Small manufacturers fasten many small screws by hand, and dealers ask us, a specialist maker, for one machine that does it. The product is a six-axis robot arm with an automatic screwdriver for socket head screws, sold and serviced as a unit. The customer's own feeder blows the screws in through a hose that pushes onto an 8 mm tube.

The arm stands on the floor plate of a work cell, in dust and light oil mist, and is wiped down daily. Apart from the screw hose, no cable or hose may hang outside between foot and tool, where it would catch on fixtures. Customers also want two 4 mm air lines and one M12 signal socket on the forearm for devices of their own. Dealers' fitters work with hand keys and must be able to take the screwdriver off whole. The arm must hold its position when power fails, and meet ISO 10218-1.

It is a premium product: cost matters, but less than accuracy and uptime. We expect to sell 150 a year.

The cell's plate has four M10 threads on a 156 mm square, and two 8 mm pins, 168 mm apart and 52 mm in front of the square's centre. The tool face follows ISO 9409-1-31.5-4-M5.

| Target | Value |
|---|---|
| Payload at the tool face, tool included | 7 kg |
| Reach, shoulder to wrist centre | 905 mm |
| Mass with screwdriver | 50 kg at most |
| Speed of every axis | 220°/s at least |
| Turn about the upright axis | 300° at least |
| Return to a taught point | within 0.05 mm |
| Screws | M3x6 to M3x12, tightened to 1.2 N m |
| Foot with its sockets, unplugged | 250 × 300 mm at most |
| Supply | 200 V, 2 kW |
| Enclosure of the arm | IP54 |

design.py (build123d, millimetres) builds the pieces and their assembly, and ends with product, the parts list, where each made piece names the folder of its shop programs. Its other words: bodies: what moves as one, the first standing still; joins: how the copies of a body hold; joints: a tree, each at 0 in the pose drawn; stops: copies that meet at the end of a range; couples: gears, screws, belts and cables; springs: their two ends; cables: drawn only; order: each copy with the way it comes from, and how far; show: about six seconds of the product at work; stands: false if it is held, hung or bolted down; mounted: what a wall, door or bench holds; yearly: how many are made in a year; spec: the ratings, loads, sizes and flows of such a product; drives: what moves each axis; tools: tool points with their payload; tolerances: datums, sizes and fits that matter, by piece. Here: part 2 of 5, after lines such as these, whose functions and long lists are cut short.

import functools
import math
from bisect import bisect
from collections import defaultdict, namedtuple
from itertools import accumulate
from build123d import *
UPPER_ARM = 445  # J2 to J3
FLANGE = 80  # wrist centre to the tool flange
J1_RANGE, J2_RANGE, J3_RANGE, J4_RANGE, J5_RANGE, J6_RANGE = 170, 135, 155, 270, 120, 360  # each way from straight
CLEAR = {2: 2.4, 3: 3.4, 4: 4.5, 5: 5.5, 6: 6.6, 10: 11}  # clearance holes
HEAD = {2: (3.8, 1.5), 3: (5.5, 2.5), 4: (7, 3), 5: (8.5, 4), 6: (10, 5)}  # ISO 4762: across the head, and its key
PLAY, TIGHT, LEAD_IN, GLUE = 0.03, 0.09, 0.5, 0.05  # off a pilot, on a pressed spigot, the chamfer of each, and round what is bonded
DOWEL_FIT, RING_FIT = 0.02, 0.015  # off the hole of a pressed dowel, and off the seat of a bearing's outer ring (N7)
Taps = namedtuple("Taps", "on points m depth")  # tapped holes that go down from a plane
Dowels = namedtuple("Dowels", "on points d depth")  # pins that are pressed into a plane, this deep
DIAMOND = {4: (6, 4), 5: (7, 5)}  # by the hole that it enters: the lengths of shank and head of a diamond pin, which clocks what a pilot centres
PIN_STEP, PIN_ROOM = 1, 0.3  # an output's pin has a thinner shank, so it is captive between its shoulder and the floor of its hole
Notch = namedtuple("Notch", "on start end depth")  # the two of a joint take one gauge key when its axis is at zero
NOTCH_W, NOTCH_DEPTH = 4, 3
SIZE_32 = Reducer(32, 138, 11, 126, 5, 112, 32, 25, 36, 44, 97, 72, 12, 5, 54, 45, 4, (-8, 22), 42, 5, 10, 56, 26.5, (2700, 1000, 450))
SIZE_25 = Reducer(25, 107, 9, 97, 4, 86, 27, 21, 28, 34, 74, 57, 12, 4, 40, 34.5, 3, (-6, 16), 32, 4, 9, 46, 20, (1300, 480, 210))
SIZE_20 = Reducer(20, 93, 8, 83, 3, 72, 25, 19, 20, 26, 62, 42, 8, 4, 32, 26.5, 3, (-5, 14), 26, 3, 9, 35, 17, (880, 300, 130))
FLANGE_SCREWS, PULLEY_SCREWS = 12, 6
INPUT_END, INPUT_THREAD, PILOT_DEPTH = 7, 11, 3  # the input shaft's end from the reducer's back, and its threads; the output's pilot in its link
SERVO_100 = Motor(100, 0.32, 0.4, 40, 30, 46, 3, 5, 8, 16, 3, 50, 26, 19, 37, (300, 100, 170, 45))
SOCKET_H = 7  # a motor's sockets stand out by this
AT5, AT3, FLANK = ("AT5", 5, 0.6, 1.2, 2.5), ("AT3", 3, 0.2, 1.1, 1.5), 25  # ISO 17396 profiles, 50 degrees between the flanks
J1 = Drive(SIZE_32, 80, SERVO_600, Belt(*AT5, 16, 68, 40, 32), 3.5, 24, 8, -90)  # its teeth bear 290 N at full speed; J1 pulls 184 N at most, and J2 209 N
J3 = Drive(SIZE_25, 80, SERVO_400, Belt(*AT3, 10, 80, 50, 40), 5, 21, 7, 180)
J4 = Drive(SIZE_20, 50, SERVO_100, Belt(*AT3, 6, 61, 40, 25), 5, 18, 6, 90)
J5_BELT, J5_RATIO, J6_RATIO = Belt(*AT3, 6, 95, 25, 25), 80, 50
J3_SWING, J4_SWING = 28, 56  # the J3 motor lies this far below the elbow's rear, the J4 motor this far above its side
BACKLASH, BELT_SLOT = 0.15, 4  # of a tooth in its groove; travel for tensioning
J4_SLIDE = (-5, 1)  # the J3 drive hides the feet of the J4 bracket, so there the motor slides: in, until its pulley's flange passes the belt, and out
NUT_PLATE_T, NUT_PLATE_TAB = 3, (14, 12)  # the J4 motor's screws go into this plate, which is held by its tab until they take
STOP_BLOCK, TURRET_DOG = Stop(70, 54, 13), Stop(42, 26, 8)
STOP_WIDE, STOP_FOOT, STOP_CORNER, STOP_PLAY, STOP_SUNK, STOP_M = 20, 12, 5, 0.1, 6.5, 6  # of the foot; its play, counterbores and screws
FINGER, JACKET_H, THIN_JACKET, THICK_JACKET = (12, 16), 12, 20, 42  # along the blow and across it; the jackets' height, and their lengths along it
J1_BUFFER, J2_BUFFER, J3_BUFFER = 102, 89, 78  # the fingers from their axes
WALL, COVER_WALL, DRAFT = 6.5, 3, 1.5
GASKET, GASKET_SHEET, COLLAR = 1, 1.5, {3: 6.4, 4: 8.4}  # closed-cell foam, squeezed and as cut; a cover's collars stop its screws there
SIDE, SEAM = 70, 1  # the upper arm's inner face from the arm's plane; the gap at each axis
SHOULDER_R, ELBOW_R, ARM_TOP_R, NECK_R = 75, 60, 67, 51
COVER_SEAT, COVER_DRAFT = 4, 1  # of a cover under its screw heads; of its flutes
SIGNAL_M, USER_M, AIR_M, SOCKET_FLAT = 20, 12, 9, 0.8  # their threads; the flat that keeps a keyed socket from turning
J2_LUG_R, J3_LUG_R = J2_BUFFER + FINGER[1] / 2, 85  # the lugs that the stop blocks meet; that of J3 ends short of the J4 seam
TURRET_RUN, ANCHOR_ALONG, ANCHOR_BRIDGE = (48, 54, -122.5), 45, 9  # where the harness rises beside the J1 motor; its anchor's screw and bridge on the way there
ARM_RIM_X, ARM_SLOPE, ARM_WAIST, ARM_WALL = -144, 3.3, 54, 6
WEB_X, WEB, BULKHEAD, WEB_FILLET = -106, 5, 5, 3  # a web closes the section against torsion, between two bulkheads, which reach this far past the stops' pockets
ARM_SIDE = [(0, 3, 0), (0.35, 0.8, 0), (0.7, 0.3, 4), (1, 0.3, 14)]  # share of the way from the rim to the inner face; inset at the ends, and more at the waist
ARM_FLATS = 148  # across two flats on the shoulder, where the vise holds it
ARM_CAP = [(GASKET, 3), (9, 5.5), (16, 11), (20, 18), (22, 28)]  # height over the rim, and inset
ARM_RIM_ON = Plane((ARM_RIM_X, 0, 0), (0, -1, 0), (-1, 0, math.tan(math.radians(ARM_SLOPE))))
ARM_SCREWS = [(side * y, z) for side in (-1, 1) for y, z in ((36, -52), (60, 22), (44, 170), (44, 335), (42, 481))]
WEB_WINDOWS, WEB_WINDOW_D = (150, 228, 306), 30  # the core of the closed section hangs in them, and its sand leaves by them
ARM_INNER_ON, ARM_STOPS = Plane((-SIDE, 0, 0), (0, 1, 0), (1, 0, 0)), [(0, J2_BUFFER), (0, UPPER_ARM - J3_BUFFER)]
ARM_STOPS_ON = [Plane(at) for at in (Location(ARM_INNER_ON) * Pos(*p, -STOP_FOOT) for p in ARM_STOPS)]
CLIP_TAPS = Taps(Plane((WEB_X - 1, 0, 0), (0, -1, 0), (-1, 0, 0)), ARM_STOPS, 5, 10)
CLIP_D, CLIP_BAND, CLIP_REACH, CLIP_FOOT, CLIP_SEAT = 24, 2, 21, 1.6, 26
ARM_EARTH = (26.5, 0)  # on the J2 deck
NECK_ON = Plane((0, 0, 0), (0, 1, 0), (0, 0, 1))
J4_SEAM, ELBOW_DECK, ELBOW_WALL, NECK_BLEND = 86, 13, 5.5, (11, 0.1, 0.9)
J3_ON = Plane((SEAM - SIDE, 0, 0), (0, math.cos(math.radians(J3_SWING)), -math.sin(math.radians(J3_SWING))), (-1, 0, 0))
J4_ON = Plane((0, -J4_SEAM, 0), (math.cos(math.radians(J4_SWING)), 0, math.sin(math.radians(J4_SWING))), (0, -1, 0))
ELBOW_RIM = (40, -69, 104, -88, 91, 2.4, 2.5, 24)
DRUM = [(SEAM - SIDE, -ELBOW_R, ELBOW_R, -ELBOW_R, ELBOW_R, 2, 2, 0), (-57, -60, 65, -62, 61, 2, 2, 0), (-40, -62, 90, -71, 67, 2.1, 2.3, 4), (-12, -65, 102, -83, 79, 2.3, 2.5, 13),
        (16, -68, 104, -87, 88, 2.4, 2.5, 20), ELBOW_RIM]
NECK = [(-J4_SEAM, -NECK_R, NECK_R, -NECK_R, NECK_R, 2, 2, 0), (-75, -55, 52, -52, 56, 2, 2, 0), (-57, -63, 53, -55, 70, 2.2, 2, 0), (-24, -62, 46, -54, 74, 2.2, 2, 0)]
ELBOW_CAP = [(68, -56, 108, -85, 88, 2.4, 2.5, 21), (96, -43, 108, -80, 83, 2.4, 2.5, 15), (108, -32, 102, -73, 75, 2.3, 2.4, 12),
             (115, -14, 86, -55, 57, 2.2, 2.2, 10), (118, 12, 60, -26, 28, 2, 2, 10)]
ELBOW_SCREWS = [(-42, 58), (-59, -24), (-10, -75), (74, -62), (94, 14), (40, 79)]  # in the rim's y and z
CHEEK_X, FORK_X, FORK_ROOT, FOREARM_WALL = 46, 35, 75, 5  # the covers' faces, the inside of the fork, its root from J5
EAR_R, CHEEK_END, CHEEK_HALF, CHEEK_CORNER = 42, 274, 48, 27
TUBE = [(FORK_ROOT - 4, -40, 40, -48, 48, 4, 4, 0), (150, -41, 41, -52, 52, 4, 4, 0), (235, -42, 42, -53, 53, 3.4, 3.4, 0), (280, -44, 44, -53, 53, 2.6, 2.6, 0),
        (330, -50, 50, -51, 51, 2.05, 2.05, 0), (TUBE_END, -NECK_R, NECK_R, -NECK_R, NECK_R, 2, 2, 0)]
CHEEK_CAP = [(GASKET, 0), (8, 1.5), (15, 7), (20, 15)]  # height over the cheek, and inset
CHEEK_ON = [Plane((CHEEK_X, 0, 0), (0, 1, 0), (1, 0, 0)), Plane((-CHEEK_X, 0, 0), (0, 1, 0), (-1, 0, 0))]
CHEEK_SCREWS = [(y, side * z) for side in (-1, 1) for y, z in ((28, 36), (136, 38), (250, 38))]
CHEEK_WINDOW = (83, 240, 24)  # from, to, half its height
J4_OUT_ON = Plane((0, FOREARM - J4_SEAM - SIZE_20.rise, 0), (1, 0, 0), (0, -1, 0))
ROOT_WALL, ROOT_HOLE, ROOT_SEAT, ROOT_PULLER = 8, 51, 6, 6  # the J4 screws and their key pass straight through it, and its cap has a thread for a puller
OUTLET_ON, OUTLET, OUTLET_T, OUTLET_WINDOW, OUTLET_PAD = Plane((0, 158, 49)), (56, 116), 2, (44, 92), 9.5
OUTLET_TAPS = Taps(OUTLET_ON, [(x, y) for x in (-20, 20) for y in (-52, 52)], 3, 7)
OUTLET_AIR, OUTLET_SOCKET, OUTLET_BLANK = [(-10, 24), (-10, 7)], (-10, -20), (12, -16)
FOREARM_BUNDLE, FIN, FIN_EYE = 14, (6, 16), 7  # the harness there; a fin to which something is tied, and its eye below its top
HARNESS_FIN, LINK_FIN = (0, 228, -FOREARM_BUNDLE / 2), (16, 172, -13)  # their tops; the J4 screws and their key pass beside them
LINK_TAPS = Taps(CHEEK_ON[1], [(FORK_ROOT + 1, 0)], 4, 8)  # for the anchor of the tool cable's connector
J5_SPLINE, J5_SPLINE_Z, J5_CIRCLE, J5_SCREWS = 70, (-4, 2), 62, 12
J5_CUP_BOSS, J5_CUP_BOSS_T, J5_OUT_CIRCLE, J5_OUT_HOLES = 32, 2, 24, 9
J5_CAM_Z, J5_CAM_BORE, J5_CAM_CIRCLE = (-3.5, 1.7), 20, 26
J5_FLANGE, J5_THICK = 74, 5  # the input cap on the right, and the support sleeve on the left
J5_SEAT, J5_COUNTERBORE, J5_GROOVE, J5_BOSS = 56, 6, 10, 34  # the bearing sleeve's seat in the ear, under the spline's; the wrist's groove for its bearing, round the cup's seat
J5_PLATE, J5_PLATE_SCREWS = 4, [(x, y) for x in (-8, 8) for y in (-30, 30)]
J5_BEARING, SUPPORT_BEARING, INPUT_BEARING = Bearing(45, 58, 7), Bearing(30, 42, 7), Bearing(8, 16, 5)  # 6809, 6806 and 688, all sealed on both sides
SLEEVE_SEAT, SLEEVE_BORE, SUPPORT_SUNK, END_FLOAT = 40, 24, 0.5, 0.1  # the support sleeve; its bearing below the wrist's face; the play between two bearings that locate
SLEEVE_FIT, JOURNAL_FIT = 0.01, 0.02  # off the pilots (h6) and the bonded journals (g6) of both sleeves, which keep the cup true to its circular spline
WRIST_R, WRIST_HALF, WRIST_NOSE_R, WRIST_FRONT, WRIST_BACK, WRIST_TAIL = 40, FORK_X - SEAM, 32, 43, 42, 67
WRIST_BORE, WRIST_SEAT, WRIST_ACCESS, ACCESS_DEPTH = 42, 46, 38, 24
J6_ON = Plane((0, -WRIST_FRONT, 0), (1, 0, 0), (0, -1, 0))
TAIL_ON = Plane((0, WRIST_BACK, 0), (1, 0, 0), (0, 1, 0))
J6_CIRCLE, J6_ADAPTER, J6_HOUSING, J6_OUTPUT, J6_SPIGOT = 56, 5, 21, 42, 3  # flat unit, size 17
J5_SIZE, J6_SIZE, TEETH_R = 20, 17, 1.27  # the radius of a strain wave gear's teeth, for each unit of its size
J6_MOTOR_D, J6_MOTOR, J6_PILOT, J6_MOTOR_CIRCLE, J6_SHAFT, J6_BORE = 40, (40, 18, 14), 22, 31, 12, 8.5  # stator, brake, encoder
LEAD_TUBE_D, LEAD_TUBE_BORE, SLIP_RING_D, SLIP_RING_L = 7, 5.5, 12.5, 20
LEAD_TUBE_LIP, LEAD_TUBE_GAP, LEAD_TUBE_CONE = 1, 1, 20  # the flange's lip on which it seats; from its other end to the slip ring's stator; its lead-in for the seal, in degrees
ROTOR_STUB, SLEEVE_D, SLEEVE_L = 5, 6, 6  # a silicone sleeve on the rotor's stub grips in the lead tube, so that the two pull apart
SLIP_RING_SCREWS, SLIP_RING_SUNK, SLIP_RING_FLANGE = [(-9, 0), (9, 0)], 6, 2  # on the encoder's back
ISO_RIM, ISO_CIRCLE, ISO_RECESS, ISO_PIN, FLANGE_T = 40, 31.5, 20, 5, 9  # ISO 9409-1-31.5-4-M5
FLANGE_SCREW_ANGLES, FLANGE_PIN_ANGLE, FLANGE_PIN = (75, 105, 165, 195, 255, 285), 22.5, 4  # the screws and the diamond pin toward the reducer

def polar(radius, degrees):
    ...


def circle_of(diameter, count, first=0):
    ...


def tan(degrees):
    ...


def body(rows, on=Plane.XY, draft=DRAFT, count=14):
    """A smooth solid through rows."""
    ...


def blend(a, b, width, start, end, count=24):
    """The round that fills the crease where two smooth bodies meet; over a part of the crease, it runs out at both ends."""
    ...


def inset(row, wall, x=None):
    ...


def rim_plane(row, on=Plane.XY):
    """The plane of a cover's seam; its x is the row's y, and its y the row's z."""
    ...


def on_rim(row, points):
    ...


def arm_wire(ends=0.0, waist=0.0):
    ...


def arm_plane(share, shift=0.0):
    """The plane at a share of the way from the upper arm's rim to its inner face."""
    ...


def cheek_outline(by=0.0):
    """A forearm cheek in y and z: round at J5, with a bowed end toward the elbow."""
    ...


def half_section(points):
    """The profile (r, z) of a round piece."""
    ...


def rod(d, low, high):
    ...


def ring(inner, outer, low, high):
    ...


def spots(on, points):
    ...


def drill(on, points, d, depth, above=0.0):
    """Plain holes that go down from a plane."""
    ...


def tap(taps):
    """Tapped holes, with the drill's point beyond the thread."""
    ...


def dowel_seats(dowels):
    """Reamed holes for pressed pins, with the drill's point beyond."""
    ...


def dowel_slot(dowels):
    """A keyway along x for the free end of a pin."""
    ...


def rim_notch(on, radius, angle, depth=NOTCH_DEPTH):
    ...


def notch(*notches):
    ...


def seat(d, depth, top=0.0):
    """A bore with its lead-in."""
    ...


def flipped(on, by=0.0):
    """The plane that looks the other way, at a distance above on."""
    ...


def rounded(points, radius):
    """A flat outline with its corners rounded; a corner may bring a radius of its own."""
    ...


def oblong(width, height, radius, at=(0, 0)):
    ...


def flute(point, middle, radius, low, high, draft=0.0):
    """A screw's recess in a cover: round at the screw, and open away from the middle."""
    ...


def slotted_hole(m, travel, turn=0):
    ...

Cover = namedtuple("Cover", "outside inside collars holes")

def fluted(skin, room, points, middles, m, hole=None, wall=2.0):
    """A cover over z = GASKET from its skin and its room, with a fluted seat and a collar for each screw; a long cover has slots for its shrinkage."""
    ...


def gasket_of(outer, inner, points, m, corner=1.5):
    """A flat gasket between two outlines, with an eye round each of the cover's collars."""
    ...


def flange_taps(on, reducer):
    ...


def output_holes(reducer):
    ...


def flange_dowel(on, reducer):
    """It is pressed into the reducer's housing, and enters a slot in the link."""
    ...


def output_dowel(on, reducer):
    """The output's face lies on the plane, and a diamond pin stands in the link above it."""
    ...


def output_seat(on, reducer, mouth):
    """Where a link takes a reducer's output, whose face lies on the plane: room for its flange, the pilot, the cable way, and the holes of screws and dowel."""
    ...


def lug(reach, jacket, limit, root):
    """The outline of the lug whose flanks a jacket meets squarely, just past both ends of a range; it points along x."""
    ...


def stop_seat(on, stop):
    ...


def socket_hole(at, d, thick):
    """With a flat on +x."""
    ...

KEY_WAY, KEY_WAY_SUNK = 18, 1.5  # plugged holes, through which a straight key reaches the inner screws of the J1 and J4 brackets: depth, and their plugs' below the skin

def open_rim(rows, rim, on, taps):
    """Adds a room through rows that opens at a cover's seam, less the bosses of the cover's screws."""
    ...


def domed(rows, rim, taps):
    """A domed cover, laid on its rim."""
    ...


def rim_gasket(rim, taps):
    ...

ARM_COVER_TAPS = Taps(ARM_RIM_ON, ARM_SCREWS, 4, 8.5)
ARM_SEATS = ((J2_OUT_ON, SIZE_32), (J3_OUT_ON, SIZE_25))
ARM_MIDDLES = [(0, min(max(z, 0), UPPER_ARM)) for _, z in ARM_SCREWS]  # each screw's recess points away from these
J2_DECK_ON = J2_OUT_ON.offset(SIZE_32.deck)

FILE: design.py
ARM_NOTCHES = rim_notch(ARM_INNER_ON, ARM_FLATS / 2 + 0.5, 0), rim_notch(ARM_INNER_ON.shift_origin((-SIDE, 0, UPPER_ARM)), ARM_TOP_R, 0)


@functools.cache
def arm_skin():
    with BuildPart() as skin:
        add(Solid.make_loft([arm_plane(share) * arm_wire(ends, waist) for share, ends, waist in ARM_SIDE]))
        Box(UPPER_ARM, ARM_FLATS, 3 * UPPER_ARM, mode=Mode.INTERSECT)
    return skin.part


@functools.cache
def arm_room():
    low, high = J2_BUFFER + STOP_WIDE / 2 + BULKHEAD, UPPER_ARM - J3_BUFFER - STOP_WIDE / 2 - BULKHEAD  # the closed section
    with BuildPart() as room:
        loft([Face(arm_plane(share, shift) * arm_wire(ends + ARM_WALL, waist)) for (share, ends, waist), shift in zip(ARM_SIDE, (-6, 0, 0, -ARM_WALL))])
        for on, reducer in ARM_SEATS:  # the walls round the reducers, and their decks
            add(on * rod(reducer.flange + 18, -40, reducer.deck + 2), mode=Mode.SUBTRACT)
        with BuildSketch(Plane.YZ.offset(WEB_X)):  # the web laps onto the J3 deck
            Rectangle(2 * SHOULDER_R, UPPER_ARM, align=(Align.CENTER, Align.MIN))
            with Locations((0, UPPER_ARM)):
                Circle(SIZE_25.flange / 2, mode=Mode.SUBTRACT)
            with Locations(*[(0, z) for z in WEB_WINDOWS]):
                Circle(WEB_WINDOW_D / 2, mode=Mode.SUBTRACT)
        extrude(amount=WEB, mode=Mode.SUBTRACT)
        with BuildSketch(Plane.YZ.offset(WEB_X + WEB)):  # the bulkheads
            Rectangle(2 * SHOULDER_R, UPPER_ARM, align=(Align.CENTER, Align.MIN))
            with Locations((0, low)):
                Rectangle(2 * SHOULDER_R, high - low, align=(Align.CENTER, Align.MIN), mode=Mode.SUBTRACT)
        extrude(amount=-SIDE - WEB_X, mode=Mode.SUBTRACT)
        corners = room.edges().filter_by_position(Axis.X, WEB_X + WEB - 1, -SIDE).filter_by_position(Axis.Z, low - 1, high + 1)
        fillet([edge for edge in corners if not edge.is_closed], WEB_FILLET)
        add([at * rod(CLIP_SEAT - 2, -2, 2) for at in spots(CLIP_TAPS.on, CLIP_TAPS.points)], mode=Mode.SUBTRACT)
        add([ARM_RIM_ON * flute(p, c, 6.5, -14, 8) for p, c in zip(ARM_SCREWS, ARM_MIDDLES)], mode=Mode.SUBTRACT)
    return room.part


def make_upper_arm():
    with BuildPart() as arm:
        add(arm_skin())
        add(arm_room(), mode=Mode.SUBTRACT)
        for on, reducer in ARM_SEATS:
            output_seat(on, reducer, reducer.rise)
        drill(CLIP_TAPS.on, CLIP_TAPS.points, CLIP_SEAT, 0, 3)
        drill(J2_DECK_ON, [ARM_EARTH], 4, SIZE_32.deck)
        for on in ARM_STOPS_ON:
            stop_seat(on, STOP_BLOCK)
        for taps in (CLIP_TAPS, ARM_COVER_TAPS):
            tap(taps)
        notch(*ARM_NOTCHES)
    return arm.part


def pillow(outline, steps, wall):
    """Skin and room of a low cover, from its outline and the steps of its rounded edge."""
    top = steps[-1][0]
    return (Solid.make_loft([Plane.XY.offset(high) * outline(by) for high, by in steps]),
            Solid.make_loft([Plane.XY.offset((high - GASKET) * (top - wall) / (top - GASKET)) * outline(by + wall) for high, by in steps]))


def arm_cover():
    return fluted(*pillow(arm_wire, ARM_CAP, COVER_WALL), ARM_SCREWS, ARM_MIDDLES, 4, slotted_hole(4, 1.2, 90))


def make_arm_gasket():
    with BuildPart() as gasket:
        extrude(gasket_of(arm_wire(ARM_CAP[0][1] + 0.5), arm_wire(ARM_CAP[0][1] + 5.5), ARM_SCREWS, 4), GASKET_SHEET, dir=(0, 0, 1))
    return gasket.part


# ================================================================ elbow
ELBOW_RIM_ON = rim_plane(ELBOW_RIM)
ELBOW_TAPS = Taps(ELBOW_RIM_ON, on_rim(ELBOW_RIM, ELBOW_SCREWS), 4, 8.5)
J3_LUG_ON = Plane(J3_ON.origin, (0, -1, 0), J3_ON.z_dir)
ELBOW_KEY_WAYS = [Plane(J4_ON.from_local_coords((along, SIZE_20.foot_y, -J4_SEAM - y)), (1, 0, 0), (0, 1, 0)) for along, y in zip(SIZE_20.feet, (103, 101.5))]
ELBOW_NOTCHES = rim_notch(J3_LUG_ON, ELBOW_R, 90), rim_notch(J4_ON, NECK_R, 180 - J4_SWING)


@functools.cache
def elbow_skin():
    drum, neck = body(DRUM), body(NECK, NECK_ON, count=8)
    with BuildPart() as skin:
        add([drum, neck])
        add(blend(drum, neck, *NECK_BLEND))
        extrude(J3_LUG_ON * lug(J3_LUG_R, THIN_JACKET, J3_RANGE, 50), -30)
    return skin.part


@functools.cache
def elbow_room():
    with BuildPart() as room:
        add(body([inset(NECK[1], ELBOW_WALL + 2, NECK[0][0] + ELBOW_DECK + 1), inset(NECK[2], ELBOW_WALL, -55), inset(NECK[3], ELBOW_WALL, -26)], NECK_ON, count=8))
        open_rim([inset(DRUM[1], ELBOW_WALL + 4, DRUM[0][0] + ELBOW_DECK + 1), inset(DRUM[2], ELBOW_WALL + 1, -37), *(inset(row, ELBOW_WALL) for row in DRUM[3:-1]), inset(ELBOW_RIM, ELBOW_WALL + 1, ELBOW_RIM[0] - 2)],
                 ELBOW_RIM, Plane.XY, ELBOW_TAPS)
    return room.part


def make_elbow():
    with BuildPart() as elbow:
        add(elbow_skin())
        add(elbow_room(), mode=Mode.SUBTRACT)
        add([J3_ON * seat(SIZE_25.body, ELBOW_DECK + 4), J4_ON * seat(SIZE_20.body, ELBOW_DECK + 4)], mode=Mode.SUBTRACT)
        for taps in (flange_taps(J3_ON, SIZE_25), flange_taps(J4_ON, SIZE_20), ELBOW_TAPS):
            tap(taps)
        for on, reducer in ((J3_ON, SIZE_25), (J4_ON, SIZE_20)):
            dowel_slot(flange_dowel(on, reducer))
        notch(*ELBOW_NOTCHES)
        for on in ELBOW_KEY_WAYS:
            drill(on, [(0, 0)], 6, KEY_WAY, 3)
    return elbow.part


def elbow_cover():
    return domed(ELBOW_CAP, ELBOW_RIM, ELBOW_TAPS)


def make_elbow_gasket():
    with BuildPart() as gasket:
        extrude(rim_gasket(ELBOW_RIM, ELBOW_TAPS), GASKET_SHEET, dir=(0, 0, 1))
    return gasket.part


# ================================================================ forearm
def centre_distance(belt):
    r1, r2 = (n * belt.pitch / (2 * math.pi) for n in (belt.large, belt.small))
    centres = belt.teeth * belt.pitch / 2
    for _ in range(20):
        a = math.asin((r1 - r2) / centres)
        centres = (belt.teeth * belt.pitch - r1 * (math.pi + 2 * a) - r2 * (math.pi - 2 * a)) / (2 * math.cos(a))
    return centres


def pulley_length(belt):
    return belt.width + 3


def key_top(motor):
    return motor.shaft / 2 + 0.4 * motor.key


J5_MOTOR_Y = centre_distance(J5_BELT)
TIP_SCREW, *J5_POINTS = circle_of(J5_CIRCLE, J5_SCREWS, 180)
SUPPORT_POINTS = J5_POINTS[::2]
J5_DOWEL = Dowels(CHEEK_ON[0].offset(-J5_COUNTERBORE), [polar(J5_CIRCLE / 2, 105)], 3, 4)
CHEEK_TAPS = [Taps(on, points, 3, 8) for on, points in zip(CHEEK_ON, (CHEEK_SCREWS, [*CHEEK_SCREWS, *SUPPORT_POINTS, TIP_SCREW]))]
EAR = CHEEK_X - FORK_X + 1  # a cut that passes an ear
J5_PLATE_TAPS = Taps(CHEEK_ON[0], [(J5_MOTOR_Y + x, y) for x, y in J5_PLATE_SCREWS], 3, 8)
FINS_ON = [Plane((x + FIN[0] / 2, y, top - FIN_EYE), (0, 1, 0), (1, 0, 0)) for x, y, top in (HARNESS_FIN, LINK_FIN)]
ROOT_ON = Plane((0, FORK_ROOT, 0), (1, 0, 0), (0, -1, 0))
FOREARM_END_ON = flipped(J4_OUT_ON, 1 - SIZE_20.rise)
FOREARM_NOTCHES = rim_notch(FOREARM_END_ON, NECK_R + 0.5, 180), Notch(ROOT_ON.offset(FORK_ROOT + EAR_R), (NOTCH_W - FORK_X, 0), (-FORK_X - 2, 0), 2)


def cheek_window():
    start, end, half = CHEEK_WINDOW
    return oblong(end - start, 2 * half, 7, ((start + end) / 2, 0))


@functools.cache
def forearm_skin():
    with BuildPart() as fork:  # the gap opens away from the parting
        for way in (1, -1):
            extrude(oblong(2 * FORK_X, 2 * FORK_ROOT, 5), 60, dir=(0, 0, way), taper=-DRAFT)
    with BuildPart() as skin:
        extrude(Plane.YZ * Face(cheek_outline()), CHEEK_X, both=True)
        add(body(TUBE, NECK_ON))
        add(fork.part, mode=Mode.SUBTRACT)
    return skin.part


@functools.cache
def forearm_room():
    deck = J4_OUT_ON.origin.Y - SIZE_20.deck - 2
    with BuildPart() as room:
        add(body([inset(TUBE[0], FOREARM_WALL + 1, FORK_ROOT + ROOT_WALL), *(inset(row, FOREARM_WALL + 0.5) for row in TUBE[1:-2]), inset(TUBE[-2], FOREARM_WALL, deck)], NECK_ON))
        extrude(OUTLET_ON.offset(-OUTLET_PAD) * oblong(OUTLET[0] + 4, OUTLET[1] + 4, 6), OUTLET_PAD + 4, mode=Mode.SUBTRACT)  # pad under the outlet plate
        for x, y, top in (HARNESS_FIN, LINK_FIN):
            extrude(Plane.XY.offset(top) * oblong(*FIN, 2, (x, y)), -CHEEK_HALF, mode=Mode.SUBTRACT)
    return room.part


def make_forearm():
    with BuildPart() as forearm:
        add(forearm_skin())
        add(forearm_room(), mode=Mode.SUBTRACT)
        output_seat(J4_OUT_ON, SIZE_20, SIZE_20.rise)
        drill(ROOT_ON, [(0, 0)], ROOT_HOLE - 1, ROOT_WALL + 1, 1)
        drill(ROOT_ON, [(0, 0)], ROOT_HOLE, ROOT_SEAT, 1)
        right, left = CHEEK_ON
        add([right * seat(J5_SPLINE, J5_COUNTERBORE), right * seat(J5_SEAT, EAR - J5_COUNTERBORE, -J5_COUNTERBORE), left * seat(SLEEVE_SEAT, EAR)], mode=Mode.SUBTRACT)
        drill(right, [*J5_POINTS, TIP_SCREW], 3, EAR)
        drill(right, J5_DOWEL.points, J5_DOWEL.d - DOWEL_FIT, EAR)
        for on in CHEEK_ON:
            extrude(on * cheek_window(), -16, mode=Mode.SUBTRACT)
        extrude(OUTLET_ON * oblong(OUTLET[0] + 1, OUTLET[1] + 1, 6), 8, mode=Mode.SUBTRACT)
        extrude(OUTLET_ON * oblong(*OUTLET_WINDOW, 6), -OUTLET_PAD - 1, mode=Mode.SUBTRACT)
        for on in FINS_ON:
            drill(on, [(0, 0)], 6, FIN[0])
        for taps in (*CHEEK_TAPS, J5_PLATE_TAPS, LINK_TAPS, OUTLET_TAPS):
            tap(taps)
        notch(*FOREARM_NOTCHES)
    return forearm.part


def forearm_cover():
    """The same on both sides; a post at its tip is screwed through the J5 input cap or the support sleeve."""
    cover = fluted(*pillow(cheek_outline, CHEEK_CAP, COVER_WALL - 0.5), CHEEK_SCREWS, [(y, 0) for y, _ in CHEEK_SCREWS], 3, slotted_hole(3, 0.8))
    top, seat_z = CHEEK_CAP[-1][0], J5_THICK + COVER_SEAT
    post = lambda radius, low: Pos(*TIP_SCREW, low) * Solid.make_cone(radius, radius + top * tan(COVER_DRAFT), top)
    return Cover(cover.outside - post(HEAD[3][0] / 2 + 0.6, seat_z), cover.inside - post(5.2, J5_THICK), cover.collars, [*cover.holes, Pos(*TIP_SCREW) * rod(CLEAR[3], J5_THICK, seat_z)])


def make_forearm_gasket():
    with BuildPart() as gasket:
        extrude(gasket_of(cheek_outline(0.3), cheek_outline(4.5), CHEEK_SCREWS, 3, 0), GASKET_SHEET, dir=(0, 0, 1))
    return gasket.part


ROOT_CAP = [(0, 0), (ROOT_HOLE / 2 - 1, 0), ((ROOT_HOLE + TIGHT) / 2, -1), ((ROOT_HOLE + TIGHT) / 2, 1 - ROOT_SEAT), ((ROOT_HOLE + TIGHT) / 2 - LEAD_IN, -ROOT_SEAT), (0, -ROOT_SEAT)]


def make_root_cap():
    with BuildPart() as cap:
        revolve(half_section(ROOT_CAP), Axis.Z)
        drill(Plane.XY, [(0, 0)], ROOT_PULLER, ROOT_SEAT)
    return cap.part


OUTLET_HOLES = [(OUTLET_AIR, AIR_M + 0.2), ([OUTLET_BLANK], USER_M + 0.2), (OUTLET_TAPS.points, CLEAR[3])]

def make_outlet_plate():
    with BuildPart() as plate:
        extrude(oblong(*OUTLET, 5.5), OUTLET_T)
        for points, d in OUTLET_HOLES:
            drill(Plane.XY.offset(OUTLET_T), points, d, OUTLET_T)
        add(socket_hole(OUTLET_SOCKET, USER_M, OUTLET_T), mode=Mode.SUBTRACT)
    return plate.part


def j5_plate_outline():
    with BuildSketch() as outline:
        add(rounded([(-22, -22), (-14, -35), (14, -35), (22, -22), (22, 22), (14, 35), (-14, 35), (-22, 22)], 4))
        with Locations(*J5_PLATE_SCREWS):
            SlotCenterToCenter(BELT_SLOT, CLEAR[3], mode=Mode.SUBTRACT)
        Circle(SERVO_100.pilot / 2 + 0.1, mode=Mode.SUBTRACT)
    return outline.sketch


def make_j5_motor_plate():
    with BuildPart() as plate:
        extrude(j5_plate_outline(), J5_PLATE)
        drill(Plane.XY.offset(J5_PLATE), circle_of(SERVO_100.circle, 4, 45), SERVO_100.m, J5_PLATE)
    return plate.part


J5_CUP_Z = WRIST_HALF - CHEEK_X  # the wrist's faces, below the cheeks' faces
SLEEVE_REACH, SLEEVE_JOURNAL = SUPPORT_SUNK + SUPPORT_BEARING.width - J5_CUP_Z, SUPPORT_BEARING.bore - JOURNAL_FIT
SLEEVE_LAND, SLEEVE_SHOULDER = SUPPORT_BEARING.bore + 3, J5_CUP_Z - SUPPORT_SUNK + END_FLOAT
SUPPORT_SLEEVE = [(SLEEVE_BORE / 2 + 3, J5_THICK), (J5_FLANGE / 2 - LEAD_IN, J5_THICK), (J5_FLANGE / 2, J5_THICK - LEAD_IN), (J5_FLANGE / 2, 0), ((SLEEVE_SEAT - SLEEVE_FIT) / 2, 0), ((SLEEVE_SEAT - SLEEVE_FIT) / 2, -9.5),
                  ((SLEEVE_SEAT - SLEEVE_FIT) / 2 - LEAD_IN, -10), (SLEEVE_LAND / 2, -10), (SLEEVE_LAND / 2, SLEEVE_SHOULDER), (SLEEVE_JOURNAL / 2, SLEEVE_SHOULDER), (SLEEVE_JOURNAL / 2, LEAD_IN - SLEEVE_REACH),
                  (SLEEVE_JOURNAL / 2 - LEAD_IN, -SLEEVE_REACH), (SLEEVE_BORE / 2 + 1, -SLEEVE_REACH), (SLEEVE_BORE / 2, 1 - SLEEVE_REACH), (SLEEVE_BORE / 2, J5_THICK - 3)]


def make_support_sleeve():
    with BuildPart() as sleeve:
        revolve(half_section(SUPPORT_SLEEVE), Axis.Z)
        drill(Plane.XY.offset(J5_THICK), [*SUPPORT_POINTS, TIP_SCREW], CLEAR[3], J5_THICK)
    return sleeve.part


J5_TEETH, J5_BEARING_Z = TEETH_R * J5_SIZE, J5_CUP_Z - J5_GROOVE
CUP_ROOM, J5_JOURNAL, J5_SHOULDER = J5_SEAT - 3, J5_BEARING.bore - JOURNAL_FIT, J5_BEARING_Z + J5_BEARING.width
BEARING_SLEEVE = [(CUP_ROOM / 2, J5_SPLINE_Z[0]), (J5_SPLINE / 2 - 0.25, J5_SPLINE_Z[0]), (J5_SPLINE / 2 - 0.25, -J5_COUNTERBORE), ((J5_SEAT - SLEEVE_FIT) / 2, -J5_COUNTERBORE), ((J5_SEAT - SLEEVE_FIT) / 2, J5_SHOULDER + 1),
                  ((J5_SEAT - SLEEVE_FIT) / 2 - LEAD_IN, J5_SHOULDER + 0.5), (J5_BEARING.bore / 2 + 1.5, J5_SHOULDER + 0.5), (J5_BEARING.bore / 2 + 1.5, J5_SHOULDER), (J5_JOURNAL / 2, J5_SHOULDER),
                  (J5_JOURNAL / 2, J5_BEARING_Z + LEAD_IN), (J5_JOURNAL / 2 - LEAD_IN, J5_BEARING_Z), (J5_BOSS / 2 + 1, J5_BEARING_Z), (J5_BOSS / 2 + 1, J5_CUP_Z - 0.5), (CUP_ROOM / 2, J5_CUP_Z - 0.5)]


def make_bearing_sleeve():
    """Clamped under the circular spline, it reaches round the cup into the wrist's right bearing."""
    top = Plane.XY.offset(J5_SPLINE_Z[0])
    with BuildPart() as sleeve:
        revolve(half_section(BEARING_SLEEVE), Axis.Z)
        drill(top, [*J5_POINTS, TIP_SCREW, *J5_DOWEL.points], CLEAR[3], J5_COUNTERBORE)
    return sleeve.part


INPUT_BEARING_Z = (J5_CUP_Z + J5_CUP_BOSS_T - INPUT_BEARING.width, 1)  # the inner one also centres the cup on the wrist
J5_INPUT = SERVO_100._replace(key=2)  # the input shaft ends like the motor's, with a key to DIN 6885
J5_PULLEY_Z, J5_KEY_L, J5_DISC = SERVO_100.reach - pulley_length(J5_BELT), 8, (32, 1.5)
J5_CAM_POINTS, J5_DISC_Z = circle_of(J5_CAM_CIRCLE, 4, 45), J5_CAM_Z[0] - J5_DISC[1]
SLIP_JOURNAL, TIGHT_JOURNAL, INPUT_COLLAR = INPUT_BEARING.bore - 0.01, INPUT_BEARING.bore + 0.005, INPUT_BEARING.bore + 2  # g5 and k5
INPUT_SHAFT = [(SLIP_JOURNAL / 2 - 0.3, INPUT_BEARING_Z[0]), (SLIP_JOURNAL / 2, INPUT_BEARING_Z[0] + 0.3), (SLIP_JOURNAL / 2, J5_CUP_Z + J5_CUP_BOSS_T), (INPUT_COLLAR / 2, J5_CUP_Z + J5_CUP_BOSS_T),
               (INPUT_COLLAR / 2, J5_DISC_Z), (J5_DISC[0] / 2, J5_DISC_Z), (J5_DISC[0] / 2, J5_CAM_Z[0]), ((J5_CAM_BORE - PLAY) / 2, J5_CAM_Z[0]), ((J5_CAM_BORE - PLAY) / 2, -LEAD_IN), ((J5_CAM_BORE - PLAY) / 2 - LEAD_IN, 0),
               (INPUT_COLLAR / 2, 0), (INPUT_COLLAR / 2, INPUT_BEARING_Z[1]), (TIGHT_JOURNAL / 2, INPUT_BEARING_Z[1]), (TIGHT_JOURNAL / 2, J5_INPUT.reach - 0.3), (TIGHT_JOURNAL / 2 - 0.3, J5_INPUT.reach)]
J5_KEY_ON = Plane((key_top(J5_INPUT) - J5_INPUT.key, 0, J5_PULLEY_Z + J5_KEY_L / 2), (0, 0, 1), (1, 0, 0))  # the keyway's floor


def make_input_shaft():
    """The wave generator is screwed to its disc."""
    with BuildPart() as shaft:
        revolve(half_section([(0, INPUT_BEARING_Z[0]), *INPUT_SHAFT, (0, J5_INPUT.reach)]), Axis.Z)
        drill(Plane.XY.offset(J5_CAM_Z[0]), J5_CAM_POINTS, CLEAR[3], J5_DISC[1])
        with BuildSketch(J5_KEY_ON):
            SlotOverall(J5_KEY_L, J5_INPUT.key)
        extrude(amount=J5_INPUT.key, mode=Mode.SUBTRACT)
    return shaft.part


CAP_LIP, CAP_HUB, CAP_RECESS = INPUT_BEARING_Z[1] + INPUT_BEARING.width + END_FLOAT, INPUT_BEARING.outside + 6, J5_SPLINE_Z[1] + 0.7
INPUT_CAP = [(INPUT_BEARING.outside / 2 - 1, J5_PULLEY_Z - 0.3), (CAP_HUB / 2, J5_PULLEY_Z - 0.3), (CAP_HUB / 2, J5_THICK), (J5_FLANGE / 2, J5_THICK), (J5_FLANGE / 2, 0.5), (J5_SPLINE / 2 + 0.3, 0.5), (J5_SPLINE / 2, 0.8),
             (J5_SPLINE / 2, J5_SPLINE_Z[1]), (CUP_ROOM / 2, J5_SPLINE_Z[1]), (CUP_ROOM / 2, CAP_RECESS), (INPUT_BEARING.outside / 2 + 0.3, CAP_RECESS), (INPUT_BEARING.outside / 2, CAP_RECESS + 0.3),
             (INPUT_BEARING.outside / 2, CAP_LIP), (INPUT_BEARING.outside / 2 - 1, CAP_LIP)]


def make_input_cap():
    """Its skirt centres it on the circular spline, and its bearing takes the belt's pull."""
    with BuildPart() as cap:
        revolve(half_section(INPUT_CAP), Axis.Z)
        drill(Plane.XY.offset(J5_THICK), [*J5_POINTS, TIP_SCREW], CLEAR[3], J5_THICK)
    return cap.part


# ================================================================ wrist
WRIST_SIDES = [Plane((WRIST_HALF, 0, 0), (0, 1, 0), (1, 0, 0)), Plane((-WRIST_HALF, 0, 0), (0, 1, 0), (-1, 0, 0))]
J5_OUT_PIN, *J5_OUT_POINTS = circle_of(J5_OUT_CIRCLE, J5_OUT_HOLES, 90)
J5_OUT_TAPS, J5_OUT_DOWEL = Taps(WRIST_SIDES[0], J5_OUT_POINTS, 4, 9.5), Dowels(WRIST_SIDES[0], [J5_OUT_PIN], 4, 8)
PILOT_SEAT, GROOVE_RELIEF = J5_CUP_Z - INPUT_BEARING_Z[0], J5_BEARING.outside - 4  # only the bearings' outer rings touch the floors
WRIST_NOTCH = rim_notch(WRIST_SIDES[1], WRIST_R, 180, 1.5)
J6_TAPS = Taps(J6_ON, circle_of(J6_CIRCLE, 8, 22.5), 3, 10)
TAIL_TAPS = Taps(TAIL_ON, [polar(26.5, a) for a in (0, 105, 255)], 3, 8)
J6_DOWEL = Dowels(J6_ON, [(0, -J6_CIRCLE / 2)], 3, 6)  # through the adapter into the reducer
J6_DOWEL_LENGTH = 16
RELIEF_X, RELIEF_D = -12, 30  # the cables pass beside the J6 motor


def wrist_skin():
    with BuildPart() as skin:
        add(Plane.YZ * rod(2 * WRIST_R, -WRIST_HALF, WRIST_HALF))
        add(J6_ON * rod(2 * WRIST_NOSE_R, -WRIST_FRONT - WRIST_BACK, 0))
    return skin.part


def wrist_room(past=1.0):
    with BuildPart() as room:
        add(TAIL_ON * rod(WRIST_BORE, -WRIST_FRONT - WRIST_BACK - past, past))
        add(TAIL_ON * Pos(RELIEF_X, 0) * rod(RELIEF_D, -WRIST_BACK - 4, past))
    return room.part


def make_wrist_body():
    right, left = WRIST_SIDES
    with BuildPart() as wrist:
        add(wrist_skin())
        add(wrist_room(), mode=Mode.SUBTRACT)
        add(right * (seat(J5_BEARING.outside - RING_FIT, J5_GROOVE) - rod(J5_BOSS, -J5_GROOVE, 0)), mode=Mode.SUBTRACT)
        add(right * ring(J5_BOSS, GROOVE_RELIEF, -J5_GROOVE - 0.5, -J5_GROOVE), mode=Mode.SUBTRACT)
        add([J6_ON * seat(WRIST_SEAT, J6_SPIGOT + 1), right * seat(INPUT_BEARING.outside - RING_FIT, PILOT_SEAT), left * seat(SUPPORT_BEARING.outside - RING_FIT, SUPPORT_SUNK + SUPPORT_BEARING.width)], mode=Mode.SUBTRACT)
        drill(right, [(0, 0)], INPUT_BEARING.outside - 2, PILOT_SEAT + 1)
        drill(left, [(0, 0)], WRIST_ACCESS, ACCESS_DEPTH)
        for taps in (J5_OUT_TAPS, J6_TAPS, TAIL_TAPS):
            tap(taps)
        for pins in (J5_OUT_DOWEL, J6_DOWEL):
            dowel_seats(pins)
        notch(WRIST_NOTCH)
    return wrist.part


def tail_dome(wall, low):
    radius, high = WRIST_NOSE_R - wall, WRIST_TAIL - WRIST_BACK - wall
    with BuildPart() as dome:
        with BuildSketch(Plane.XZ) as profile:
            Polygon((0, low), (radius, low), (radius, high), (0, high), align=None)
            fillet(profile.vertices().group_by(Axis.X)[-1].sort_by(Axis.Y)[-1], 14 - wall)
        revolve(axis=Axis.Z)
    return dome.part


def wrist_cover():
    """It lies on the wrist without a gasket."""
    return fluted(tail_dome(0, 0), tail_dome(2, -1), TAIL_TAPS.points, [(0, 0)] * 3, 3)._replace(collars=[])


ADAPTER_BOSS = 44
J6_MOTOR_POINTS = circle_of(J6_MOTOR_CIRCLE, 4, 45)
ADAPTER = [(J6_PILOT / 2, J6_ADAPTER + 1.5), ((ADAPTER_BOSS - PLAY) / 2 - LEAD_IN, J6_ADAPTER + 1.5), ((ADAPTER_BOSS - PLAY) / 2, J6_ADAPTER + 1), ((ADAPTER_BOSS - PLAY) / 2, J6_ADAPTER), (WRIST_NOSE_R, J6_ADAPTER), (WRIST_NOSE_R, 0),
           ((WRIST_SEAT - PLAY) / 2, 0), ((WRIST_SEAT - PLAY) / 2, LEAD_IN - J6_SPIGOT), ((WRIST_SEAT - PLAY) / 2 - LEAD_IN, -J6_SPIGOT), (J6_PILOT / 2 + LEAD_IN, -J6_SPIGOT), (J6_PILOT / 2, LEAD_IN - J6_SPIGOT)]
ADAPTER_NOTCH = rim_notch(Plane.XY.offset(J6_ADAPTER), WRIST_NOSE_R, 180)


def make_j6_adapter():
    top = Plane.XY.offset(J6_ADAPTER + 1.5)
    with BuildPart() as adapter:
        revolve(half_section(ADAPTER), Axis.Z)
        drill(top, J6_TAPS.points + J6_MOTOR_POINTS, CLEAR[3], 12)
        drill(top, J6_MOTOR_POINTS, 6, 3.5)
        drill(top, J6_DOWEL.points, J6_DOWEL.d, 12)
        notch(ADAPTER_NOTCH)
    return adapter.part


FLANGE_SPIGOT, FLANGE_SUNK = 18, 4
LEAD_TUBE_SEAT = FLANGE_SUNK + LEAD_TUBE_LIP
FLANGE_POINTS = [polar(ISO_CIRCLE / 2, a) for a in FLANGE_SCREW_ANGLES]
ISO_POINTS, ISO_PIN_AT = circle_of(ISO_CIRCLE, 4, 45), (ISO_CIRCLE / 2, 0)
FLANGE_DOWEL = Dowels(flipped(Plane.XY, -FLANGE_T), [polar(ISO_CIRCLE / 2, FLANGE_PIN_ANGLE)], FLANGE_PIN - PIN_STEP, DIAMOND[FLANGE_PIN][0])  # it stands in the flange's back, and its head enters the reducer's output
FLANGE_NOTCH = rim_notch(Plane.XY, ISO_RIM / 2, 180)
TOOL_FLANGE = [(ISO_RECESS / 2 + LEAD_IN, 0), (ISO_RIM / 2 - LEAD_IN, 0), (ISO_RIM / 2, -LEAD_IN), (ISO_RIM / 2, -FLANGE_T), ((FLANGE_SPIGOT - PLAY) / 2, -FLANGE_T), ((FLANGE_SPIGOT - PLAY) / 2, -FLANGE_T - 1.5),
               ((FLANGE_SPIGOT - PLAY) / 2 - LEAD_IN, -FLANGE_T - 2), ((LEAD_TUBE_D + GLUE) / 2, -FLANGE_T - 2), ((LEAD_TUBE_D + GLUE) / 2, -LEAD_TUBE_SEAT), (LEAD_TUBE_BORE / 2, -LEAD_TUBE_SEAT),
               (LEAD_TUBE_BORE / 2, -FLANGE_SUNK - LEAD_IN), (LEAD_TUBE_BORE / 2 + LEAD_IN, -FLANGE_SUNK),
               (ISO_RECESS / 2, -FLANGE_SUNK), (ISO_RECESS / 2, -LEAD_IN)]


def make_tool_flange():
    """Its face is ISO 9409-1-31.5-4-M5."""
    with BuildPart() as flange:
        revolve(half_section(TOOL_FLANGE), Axis.Z)
        drill(Plane.XY, [*ISO_POINTS, ISO_PIN_AT], ISO_PIN, FLANGE_T)
        drill(Plane.XY, FLANGE_POINTS, CLEAR[3], FLANGE_T)
        drill(Plane.XY, FLANGE_POINTS, 6, 3.5)
        dowel_seats(FLANGE_DOWEL)
        notch(FLANGE_NOTCH)
    return flange.part


LEAD_TUBE_L = FLANGE - LEAD_TUBE_SEAT - WRIST_FRONT + J6_SPIGOT + sum(J6_MOTOR) - SLIP_RING_SUNK - LEAD_TUBE_GAP
LEAD_TUBE = [(SLEEVE_D / 2, 0), (LEAD_TUBE_D / 2, 0), (LEAD_TUBE_D / 2, LEAD_TUBE_L - LEAD_IN / tan(LEAD_TUBE_CONE)), (LEAD_TUBE_D / 2 - LEAD_IN, LEAD_TUBE_L),
             (LEAD_TUBE_BORE / 2, LEAD_TUBE_L), (LEAD_TUBE_BORE / 2, SLEEVE_L + 0.5), (SLEEVE_D / 2, SLEEVE_L + 0.5)]


def make_lead_tube():
    """Hardened and ground, since the seal runs on it. It goes in from the encoder's side, cone first, so that it passes the seal with its lip."""
    with BuildPart() as tube:
        revolve(half_section(LEAD_TUBE), Axis.Z)
    return tube.part


# ================================================================ belt drives
def pitch_radius(belt, teeth):
    return teeth * belt.pitch / (2 * math.pi)


def cut_teeth(belt, teeth, low, high):
    """The grooves of a timing pulley, the first on +x."""
    rim = pitch_radius(belt, teeth) - belt.land
    root, half = rim - belt.tooth, (belt.tip + BACKLASH) / 2
    mouth = half + belt.tooth * tan(FLANK)
    with BuildSketch(Plane.XY.offset(low)) as grooves:
        with PolarLocations(0, teeth):
            Polygon((root, -half), (rim, -mouth), (rim, mouth), (root, half), align=None)
    extrude(grooves.sketch, high - low, mode=Mode.SUBTRACT)


def pulley_profile(drive):
    reducer, high = drive.reducer, pulley_length(drive.belt)
    rim, sunk = pitch_radius(drive.belt, drive.belt.large) - drive.belt.land, INPUT_END - drive.low
    return [(reducer.input / 2 + 0.3, 0), (rim, 0), (rim, high), (reducer.bore / 2, high), (reducer.bore / 2, sunk), (reducer.input / 2, sunk), (reducer.input / 2, 0.3)]


def make_reducer_pulley(drive):
    reducer, high = drive.reducer, pulley_length(drive.belt)
    with BuildPart() as pulley:
        revolve(half_section(pulley_profile(drive)), Axis.Z)
        cut_teeth(drive.belt, drive.belt.large, 0, high)
        drill(Plane.XY.offset(high), circle_of(reducer.in_circle, PULLEY_SCREWS), CLEAR[reducer.in_m] - 0.2, high)
    return pulley.part


def foot_points(reducer):
    return [(x, side * reducer.foot_y) for x in reducer.feet for side in (-1, 1)]


def foot_slot(reducer):
    with BuildSketch() as slot:
        SlotCenterToCenter(BELT_SLOT, reducer.foot_m + 0.5)
    return slot.sketch


def slide_slot(d, at):
    """The way of a pilot or screw of the J4 motor."""
    with BuildSketch() as slot:
        with Locations((at[0] + sum(J4_SLIDE) / 2, at[1])):
            SlotCenterToCenter(J4_SLIDE[1] - J4_SLIDE[0], d)
    return slot.sketch


def bracket_sizes(drive):
    """Its ends along the belt, the legs' inner and outer faces and their front end, and the motor's place."""
    reducer, centres = drive.reducer, centre_distance(drive.belt)
    half, front = reducer.foot_m + 1, centres + drive.motor.square / 2 + J4_SLIDE[1] * (drive is J4)
    return reducer.feet[0] - half - BELT_SLOT / 2, front, reducer.foot_y - half, reducer.foot_y + half, reducer.feet[1] + half + BELT_SLOT / 2, centres


def bracket_outline(drive):
    """A fork round the large pulley, with a way for the motor's shaft into its pilot."""
    back, front, inner, outer, toe, centres = bracket_sizes(drive)
    half, throat = drive.motor.square / 2, key_top(drive.motor) + 1.6
    waist = max(centres - half, toe + 12)
    with BuildSketch() as outline:
        add(rounded([(back, -outer), (toe, -outer), (waist, -half, 7), (front, -half), (front, half), (waist, half, 7), (toe, outer), (back, outer)], 4))
        add(rounded([(back - 9, -inner), (0.35 * inner, -inner), (inner, -0.3 * inner), (inner, 0.3 * inner), (0.35 * inner, inner), (back - 9, inner)], 7), mode=Mode.SUBTRACT)
        with Locations((centres, 0)):
            Circle(drive.motor.pilot / 2, mode=Mode.SUBTRACT)
            Rectangle(centres, 2 * throat, align=(Align.MAX, Align.CENTER), mode=Mode.SUBTRACT)
        if drive is J4:
            add(slide_slot(drive.motor.pilot, (centres, 0)), mode=Mode.SUBTRACT)
    return outline.sketch


def motor_points(drive):
    return [(centre_distance(drive.belt) + x, y) for x, y in circle_of(drive.motor.circle, 4, 45)]


RUN_ANGLE = math.degrees(math.atan2(*TURRET_RUN[:2]))  # of the harness over the J1 bracket, from the belt


def anchor_points(drive):
    return [polar(ANCHOR_ALONG, -RUN_ANGLE)] if drive is J1 else []


POST_TAPS = Taps(Plane.XY.offset(J3.legs + J3.plate), [(sum(SIZE_25.feet) / 2, -SIZE_25.foot_y)], 4, 9)  # on the J3 bracket
POST_W, POST_T, POST_H, POST_BUNDLE, POST_TAIL = 8, 1.5, 12, 28, 4.5  # the post to which the harness is tied in the elbow
POST_REACH = round(math.hypot(*POST_TAPS.points[0]) - POST_BUNDLE / 2) - 2  # the bundle begins to bend there


def make_harness_post():
    """Its screw hole is at the origin, and its finger stands at +x."""
    with BuildPart() as post:
        with BuildSketch(Plane.XZ) as profile:
            Polygon((-POST_TAIL, 0), (POST_REACH, 0), (POST_REACH, POST_H), (POST_REACH - POST_T, POST_H), (POST_REACH - POST_T, POST_T), (-POST_TAIL, POST_T), align=None)
            fillet(profile.vertices().sort_by_distance((POST_REACH, 0, 0))[0], 2 * POST_T)
            fillet(profile.vertices().sort_by_distance((POST_REACH - POST_T, POST_T, 0))[0], POST_T)
        extrude(amount=POST_W / 2, both=True)
        drill(Plane.XY.offset(POST_T), [(0, 0)], CLEAR[4], POST_T)
    return post.part


def make_motor_bracket(drive):
    """It stands on the reducer's back and bridges the belt; those of J1 and J3 also hold the harness."""
    back, _, inner, outer, toe, _ = bracket_sizes(drive)
    legs, top = drive.legs, Plane.XY.offset(drive.legs + drive.plate)
    with BuildPart() as bracket:
        extrude(bracket_outline(drive), legs + drive.plate)
        with Locations((toe, 0, 0)):
            Box(200, 200, legs, align=(Align.MIN, Align.CENTER, Align.MIN), mode=Mode.SUBTRACT)
        Box(200, 2 * inner, legs, align=(Align.CENTER, Align.CENTER, Align.MIN), mode=Mode.SUBTRACT)
        if drive is J4:
            drill(top, foot_points(drive.reducer), CLEAR[drive.reducer.foot_m], legs + drive.plate)
            for at in motor_points(drive):
                extrude(top * slide_slot(CLEAR[drive.motor.m], at), -drive.plate, mode=Mode.SUBTRACT)
        else:
            with BuildSketch():
                with Locations(*foot_points(drive.reducer)):
                    add(foot_slot(drive.reducer))
            extrude(amount=legs + drive.plate, mode=Mode.SUBTRACT)
            drill(top, motor_points(drive) + anchor_points(drive), drive.motor.m, drive.plate)
        if drive is J3:
            tap(POST_TAPS)
    return bracket.part


def nut_plate_outline():
    half, (wide, long) = J4.motor.square / 2, NUT_PLATE_TAB
    with BuildSketch() as outline:
        add(rounded([(-half, -half), (half, -half), (half, half), (wide / 2, half), (wide / 2, half + long), (-wide / 2, half + long), (-wide / 2, half), (-half, half)], 4))
        Circle(J4.motor.pilot / 2, mode=Mode.SUBTRACT)
    return outline.sketch


def make_nut_plate():
    with BuildPart() as plate:
        extrude(nut_plate_outline(), NUT_PLATE_T)
        drill(Plane.XY.offset(NUT_PLATE_T), circle_of(J4.motor.circle, 4, 45), J4.motor.m, NUT_PLATE_T)
    return plate.part


def tube_profile(reducer):
    """A cable tube: its flange lies in the reducer's output, and its far end is level with the heads of the pulley's screws."""
    outer, long = reducer.bore / 2 - 1, reducer.rise + reducer.depth + reducer.tube_end
    inner = outer - 1.5
    return [(inner + 1, 0), (reducer.tube_flange / 2 - PLAY, 0), (reducer.tube_flange / 2 - PLAY, -2), (outer, -2), (outer, -long), (inner + 0.5, -long), (inner, 0.5 - long), (inner, -1)]


def make_cable_tube(reducer):
    with BuildPart() as tube:
        revolve(half_section(tube_profile(reducer)), Axis.Z)
    return tube.part


def belt_lean(belt):
    return math.asin((pitch_radius(belt, belt.large) - pitch_radius(belt, belt.small)) / centre_distance(belt))


def on_belt(belt, s, h):
    """The point that lies s along the belt from the top of the large pulley, and h outside its pitch line."""
    r1, r2, centres, a = pitch_radius(belt, belt.large), pitch_radius(belt, belt.small), centre_distance(belt), belt_lean(belt)
    run = centres * math.cos(a)
    if s < run:
        return (r1 + h) * math.sin(a) + s * math.cos(a), (r1 + h) * math.cos(a) - s * math.sin(a)
    s -= run
    if s < r2 * (math.pi - 2 * a):
        return centres + (r2 + h) * math.sin(a + s / r2), (r2 + h) * math.cos(a + s / r2)
    s -= r2 * (math.pi - 2 * a)
    if s < run:
        return centres + (r2 + h) * math.sin(a) - s * math.cos(a), -(r2 + h) * math.cos(a) - s * math.sin(a)
    t = a - math.pi / 2 - (s - run) / r1
    return (r1 + h) * math.cos(t), (r1 + h) * math.sin(t)


def mesh_angles(belt):
    """How far each pulley is turned, so that a groove takes a tooth of the belt."""
    start, run = 90 - math.degrees(belt_lean(belt)), centre_distance(belt) * math.cos(belt_lean(belt))
    return start + 180 / belt.large, start - 360 / belt.small * ((0.5 - run / belt.pitch) % 1)


def make_belt(belt):
    centres, a, tip = centre_distance(belt), belt_lean(belt), belt.tip / 2
    foot = tip + belt.tooth * tan(FLANK)
    tooth = [(-foot, 0), (-tip, belt.tooth), (tip, belt.tooth), (foot, 0)]
    inside = [on_belt(belt, (k + 0.5) * belt.pitch + u, 0.04 - belt.land - deep) for k in range(belt.teeth) for u, deep in tooth]
    r1, r2 = (pitch_radius(belt, n) + 0.6 for n in (belt.large, belt.small))
    p, q = (r1 * math.sin(a), r1 * math.cos(a)), (centres + r2 * math.sin(a), r2 * math.cos(a))
    with BuildPart() as loop:
        with BuildLine() as back:
            Line(p, q)
            ThreePointArc(q, (centres + r2, 0), (q[0], -q[1]))
            Line((q[0], -q[1]), (p[0], -p[1]))
            ThreePointArc((p[0], -p[1]), (-r1, 0), p)
        extrude(Face(back.wire(), [Wire.make_polygon(inside)]), belt.width, dir=(0, 0, 1))
    return loop.part


def make_motor_pulley(belt, motor, flange=2):
    """With a keyway and a set screw on the key. One pulley of each belt has no flanges, so that the belt slides on."""
    rim, high = pitch_radius(belt, belt.small) - belt.land, pulley_length(belt)
    with BuildPart() as pulley:
        add(ring(motor.shaft, 2 * rim, 0, high))
        cut_teeth(belt, belt.small, 0, high)
        if flange:
            add([ring(motor.shaft, 2 * (rim + flange), z, z + 1) for z in (0, high - 1)])
        Box(key_top(motor) + 0.2, motor.key, high, align=(Align.MIN, Align.CENTER, Align.MIN), mode=Mode.SUBTRACT)
        drill(Plane.YZ.offset(rim), [(0, high / 2)], 3, rim, 1)
    return pulley.part


# ================================================================ bought units
def reducer_rooms(reducer):
    """Radii of the gear's teeth, of the output's rim and of the input shaft."""
    return TEETH_R * reducer.size, reducer.output / 2, reducer.shaft / 2


def make_reducer_housing(reducer):
    """Circular spline, outer race and input cover."""
    teeth, rim, _ = reducer_rooms(reducer)
    body_r, low, top = (reducer.body - PLAY) / 2, -reducer.depth, reducer.rise - PILOT_DEPTH - 1
    with BuildPart() as housing:
        revolve(half_section([(reducer.input / 2 + 0.3, low), (body_r - 0.8, low), (body_r, low + 0.8), (body_r, 0), (body_r + 0.8, 0), (body_r + 0.8, 1.2), (body_r + 2.8, 1.2), (body_r + 2.8, 0),
                              (reducer.flange / 2, 0), (reducer.flange / 2, reducer.thick), (body_r, reducer.thick), (body_r, top), (rim + 3, top), (rim + 3, top - 4), (rim + 0.1, top - 4), (rim + 0.1, 1),
                              (teeth + 1.5, 1), (teeth + 1.5, low + 19), (teeth + 0.1, low + 19), (teeth + 0.1, low + 9), (reducer.input / 2 + 0.3, low + 9)]), Axis.Z)
        drill(Plane.XY.offset(reducer.thick), flange_taps(None, reducer).points, CLEAR[reducer.m], reducer.thick)
        drill(Plane.XY.offset(reducer.thick), flange_dowel(None, reducer).points, reducer.m - DOWEL_FIT, reducer.thick)
        drill(flipped(Plane.XY, low), foot_points(reducer), reducer.foot_m, 8.5)
    return housing.part


def make_reducer_output(reducer):
    """Inner race of the crossed roller bearing, with the flexspline's cup."""
    teeth, rim, shaft = reducer_rooms(reducer)
    rim, low = rim - PLAY / 2, 10 - reducer.depth
    with BuildPart() as output:
        revolve(half_section([(shaft + 0.1, 1.5), (teeth - 1, 1.5), (teeth - 1, low), (teeth, low), (teeth, 1.5), (rim, 1.5), (rim, reducer.rise - LEAD_IN), (rim - LEAD_IN, reducer.rise),
                              (reducer.tube_flange / 2, reducer.rise), (reducer.tube_flange / 2, reducer.rise - 2), (shaft + 0.1, reducer.rise - 2)]), Axis.Z)
        drill(Plane.XY.offset(reducer.rise), output_holes(reducer), reducer.out_m, 12)
        drill(Plane.XY.offset(reducer.rise), output_dowel(Plane.XY, reducer).points, reducer.out_m, DIAMOND[reducer.out_m][1] + PIN_ROOM)
    return output.part


def make_reducer_input(reducer):
    """Hollow shaft with the wave generator."""
    teeth, _, shaft = reducer_rooms(reducer)
    end, cam, hub = -reducer.depth - INPUT_END, 10 - reducer.depth, (reducer.input - PLAY) / 2
    with BuildPart() as generator:
        revolve(half_section([(reducer.bore / 2, end), (hub - 0.3, end), (hub, end + 0.3), (hub, cam), (teeth - 1.1, cam), (teeth - 1.1, cam + 8), (shaft, cam + 8), (shaft, reducer.rise - 3), (reducer.bore / 2, reducer.rise - 3)]), Axis.Z)
        drill(flipped(Plane.XY, end), circle_of(reducer.in_circle, PULLEY_SCREWS), reducer.in_m, INPUT_THREAD)
    return generator.part


def make_lip_seal(bore, outside, width):
    """Open at z = 0, where its lip points."""
    r, rim, wall = bore / 2, outside / 2, min(1, width / 4)
    with BuildPart() as seal:
        revolve(half_section([(r, 0.8 * wall), (r + 0.9 * wall, 0.8 * wall), (r + 1.2 * wall, width - wall), (rim - wall, width - wall), (rim - wall, 0), (rim, 0), (rim, width), (r + wall / 2, width)]), Axis.Z)
    return seal.part


def make_o_ring(bore, cord):
    with BuildPart() as o_ring:
        Torus((bore + cord) / 2, cord / 2)
    return o_ring.part


def motor_length(motor):
    return motor.stator + motor.brake + motor.encoder


def motor_sockets(motor):
    """Where the power cable and the encoder cable are plugged in."""
    return Vector(motor.square / 2 + SOCKET_H / 2, 0, motor.stator), Vector(motor.encoder_d / 2 + SOCKET_H / 2, 0, motor_length(motor) - 6)


def make_motor_stator(motor):
    half = motor.square / 2
    with BuildPart() as stator:
        with BuildSketch():
            Rectangle(motor.square, motor.square)
            Circle(motor.circle / 2 + motor.m, mode=Mode.INTERSECT)
        extrude(amount=motor.stator)
        with BuildSketch(Plane.XY.offset(motor.flange)):  # the corners are cut back for the screws
            with PolarLocations((motor.circle - HEAD[motor.m][0]) / 2 - 0.5, 4, 45):
                Rectangle(half, motor.square, align=(Align.MIN, Align.CENTER))
        extrude(amount=motor.stator, mode=Mode.SUBTRACT)
        add(rod(motor.pilot - PLAY, -2.5, 0))
        add(Pos(half - 1, -6, motor.stator - 14) * Solid.make_box(SOCKET_H + 1, 12, 14))
        add([rod(motor.shaft + 0.2, -3, motor.stator), rod(0.55 * motor.square + 1, 9, motor.stator - 7)], mode=Mode.SUBTRACT)
        drill(Plane.XY.offset(motor.flange), circle_of(motor.circle, 4, 45), CLEAR[motor.m], motor.flange)
    return stator.part


def make_motor_rotor(motor):
    """Shaft with key, magnets, brake disc and code disc."""
    back, tail = motor.stator + motor.brake, 0.6 * motor.shaft
    with BuildPart() as rotor:
        add([rod(motor.shaft - 0.01, -motor.reach, motor.stator), rod(0.55 * motor.square, 11, motor.stator - 9), rod(tail, motor.stator, back + 8), rod(0.65 * motor.square, motor.stator + 3, motor.stator + 6),
             rod(0.6 * motor.encoder_d, back + 7, back + 8)])
        add(Pos(0, 0.01 - motor.key / 2, -motor.reach) * Solid.make_box(key_top(motor), motor.key - 0.02, motor.reach - 5))
    return rotor.part


def make_motor_brake(motor):
    outer, room, tail = motor.square / 2 - 1.5, 0.325 * motor.square + 0.5, 0.3 * motor.shaft + 0.2
    with BuildPart() as brake:
        revolve(half_section([(room, 0), (outer, 0), (outer, motor.brake - 1), (outer - 1, motor.brake), (tail, motor.brake), (tail, 6.2), (room, 6.2)]), Axis.Z)
    return brake.part


def make_motor_encoder(motor):
    outer = motor.encoder_d / 2
    with BuildPart() as encoder:
        revolve(half_section([(outer - 2, 0), (outer, 0), (outer, motor.encoder - 2), (outer - 2, motor.encoder), (0, motor.encoder), (0, motor.encoder - 2), (outer - 2, motor.encoder - 4), (outer - 2, 10.5), (0, 10.5), (0, 9), (outer - 2, 9)]), Axis.Z)
        add(Pos(outer - 1, -5, motor.encoder - 16) * Solid.make_box(SOCKET_H + 1, 10, 10))
    return encoder.part


def make_j5_circular_spline():
    """The cheek is on z = 0, as for the two other parts of the set."""
    low, high = J5_SPLINE_Z
    with BuildPart() as spline:
        add(ring(2 * J5_TEETH + 0.2, J5_SPLINE - PLAY, low, high))
        chamfer(spline.edges().filter_by(GeomType.CIRCLE).group_by(SortBy.RADIUS)[-1], 0.3)
        drill(Plane.XY.offset(high), [*J5_POINTS, TIP_SCREW], CLEAR[3], high - low)
        drill(Plane.XY.offset(high), J5_DOWEL.points, J5_DOWEL.d, high - low)
    return spline.part
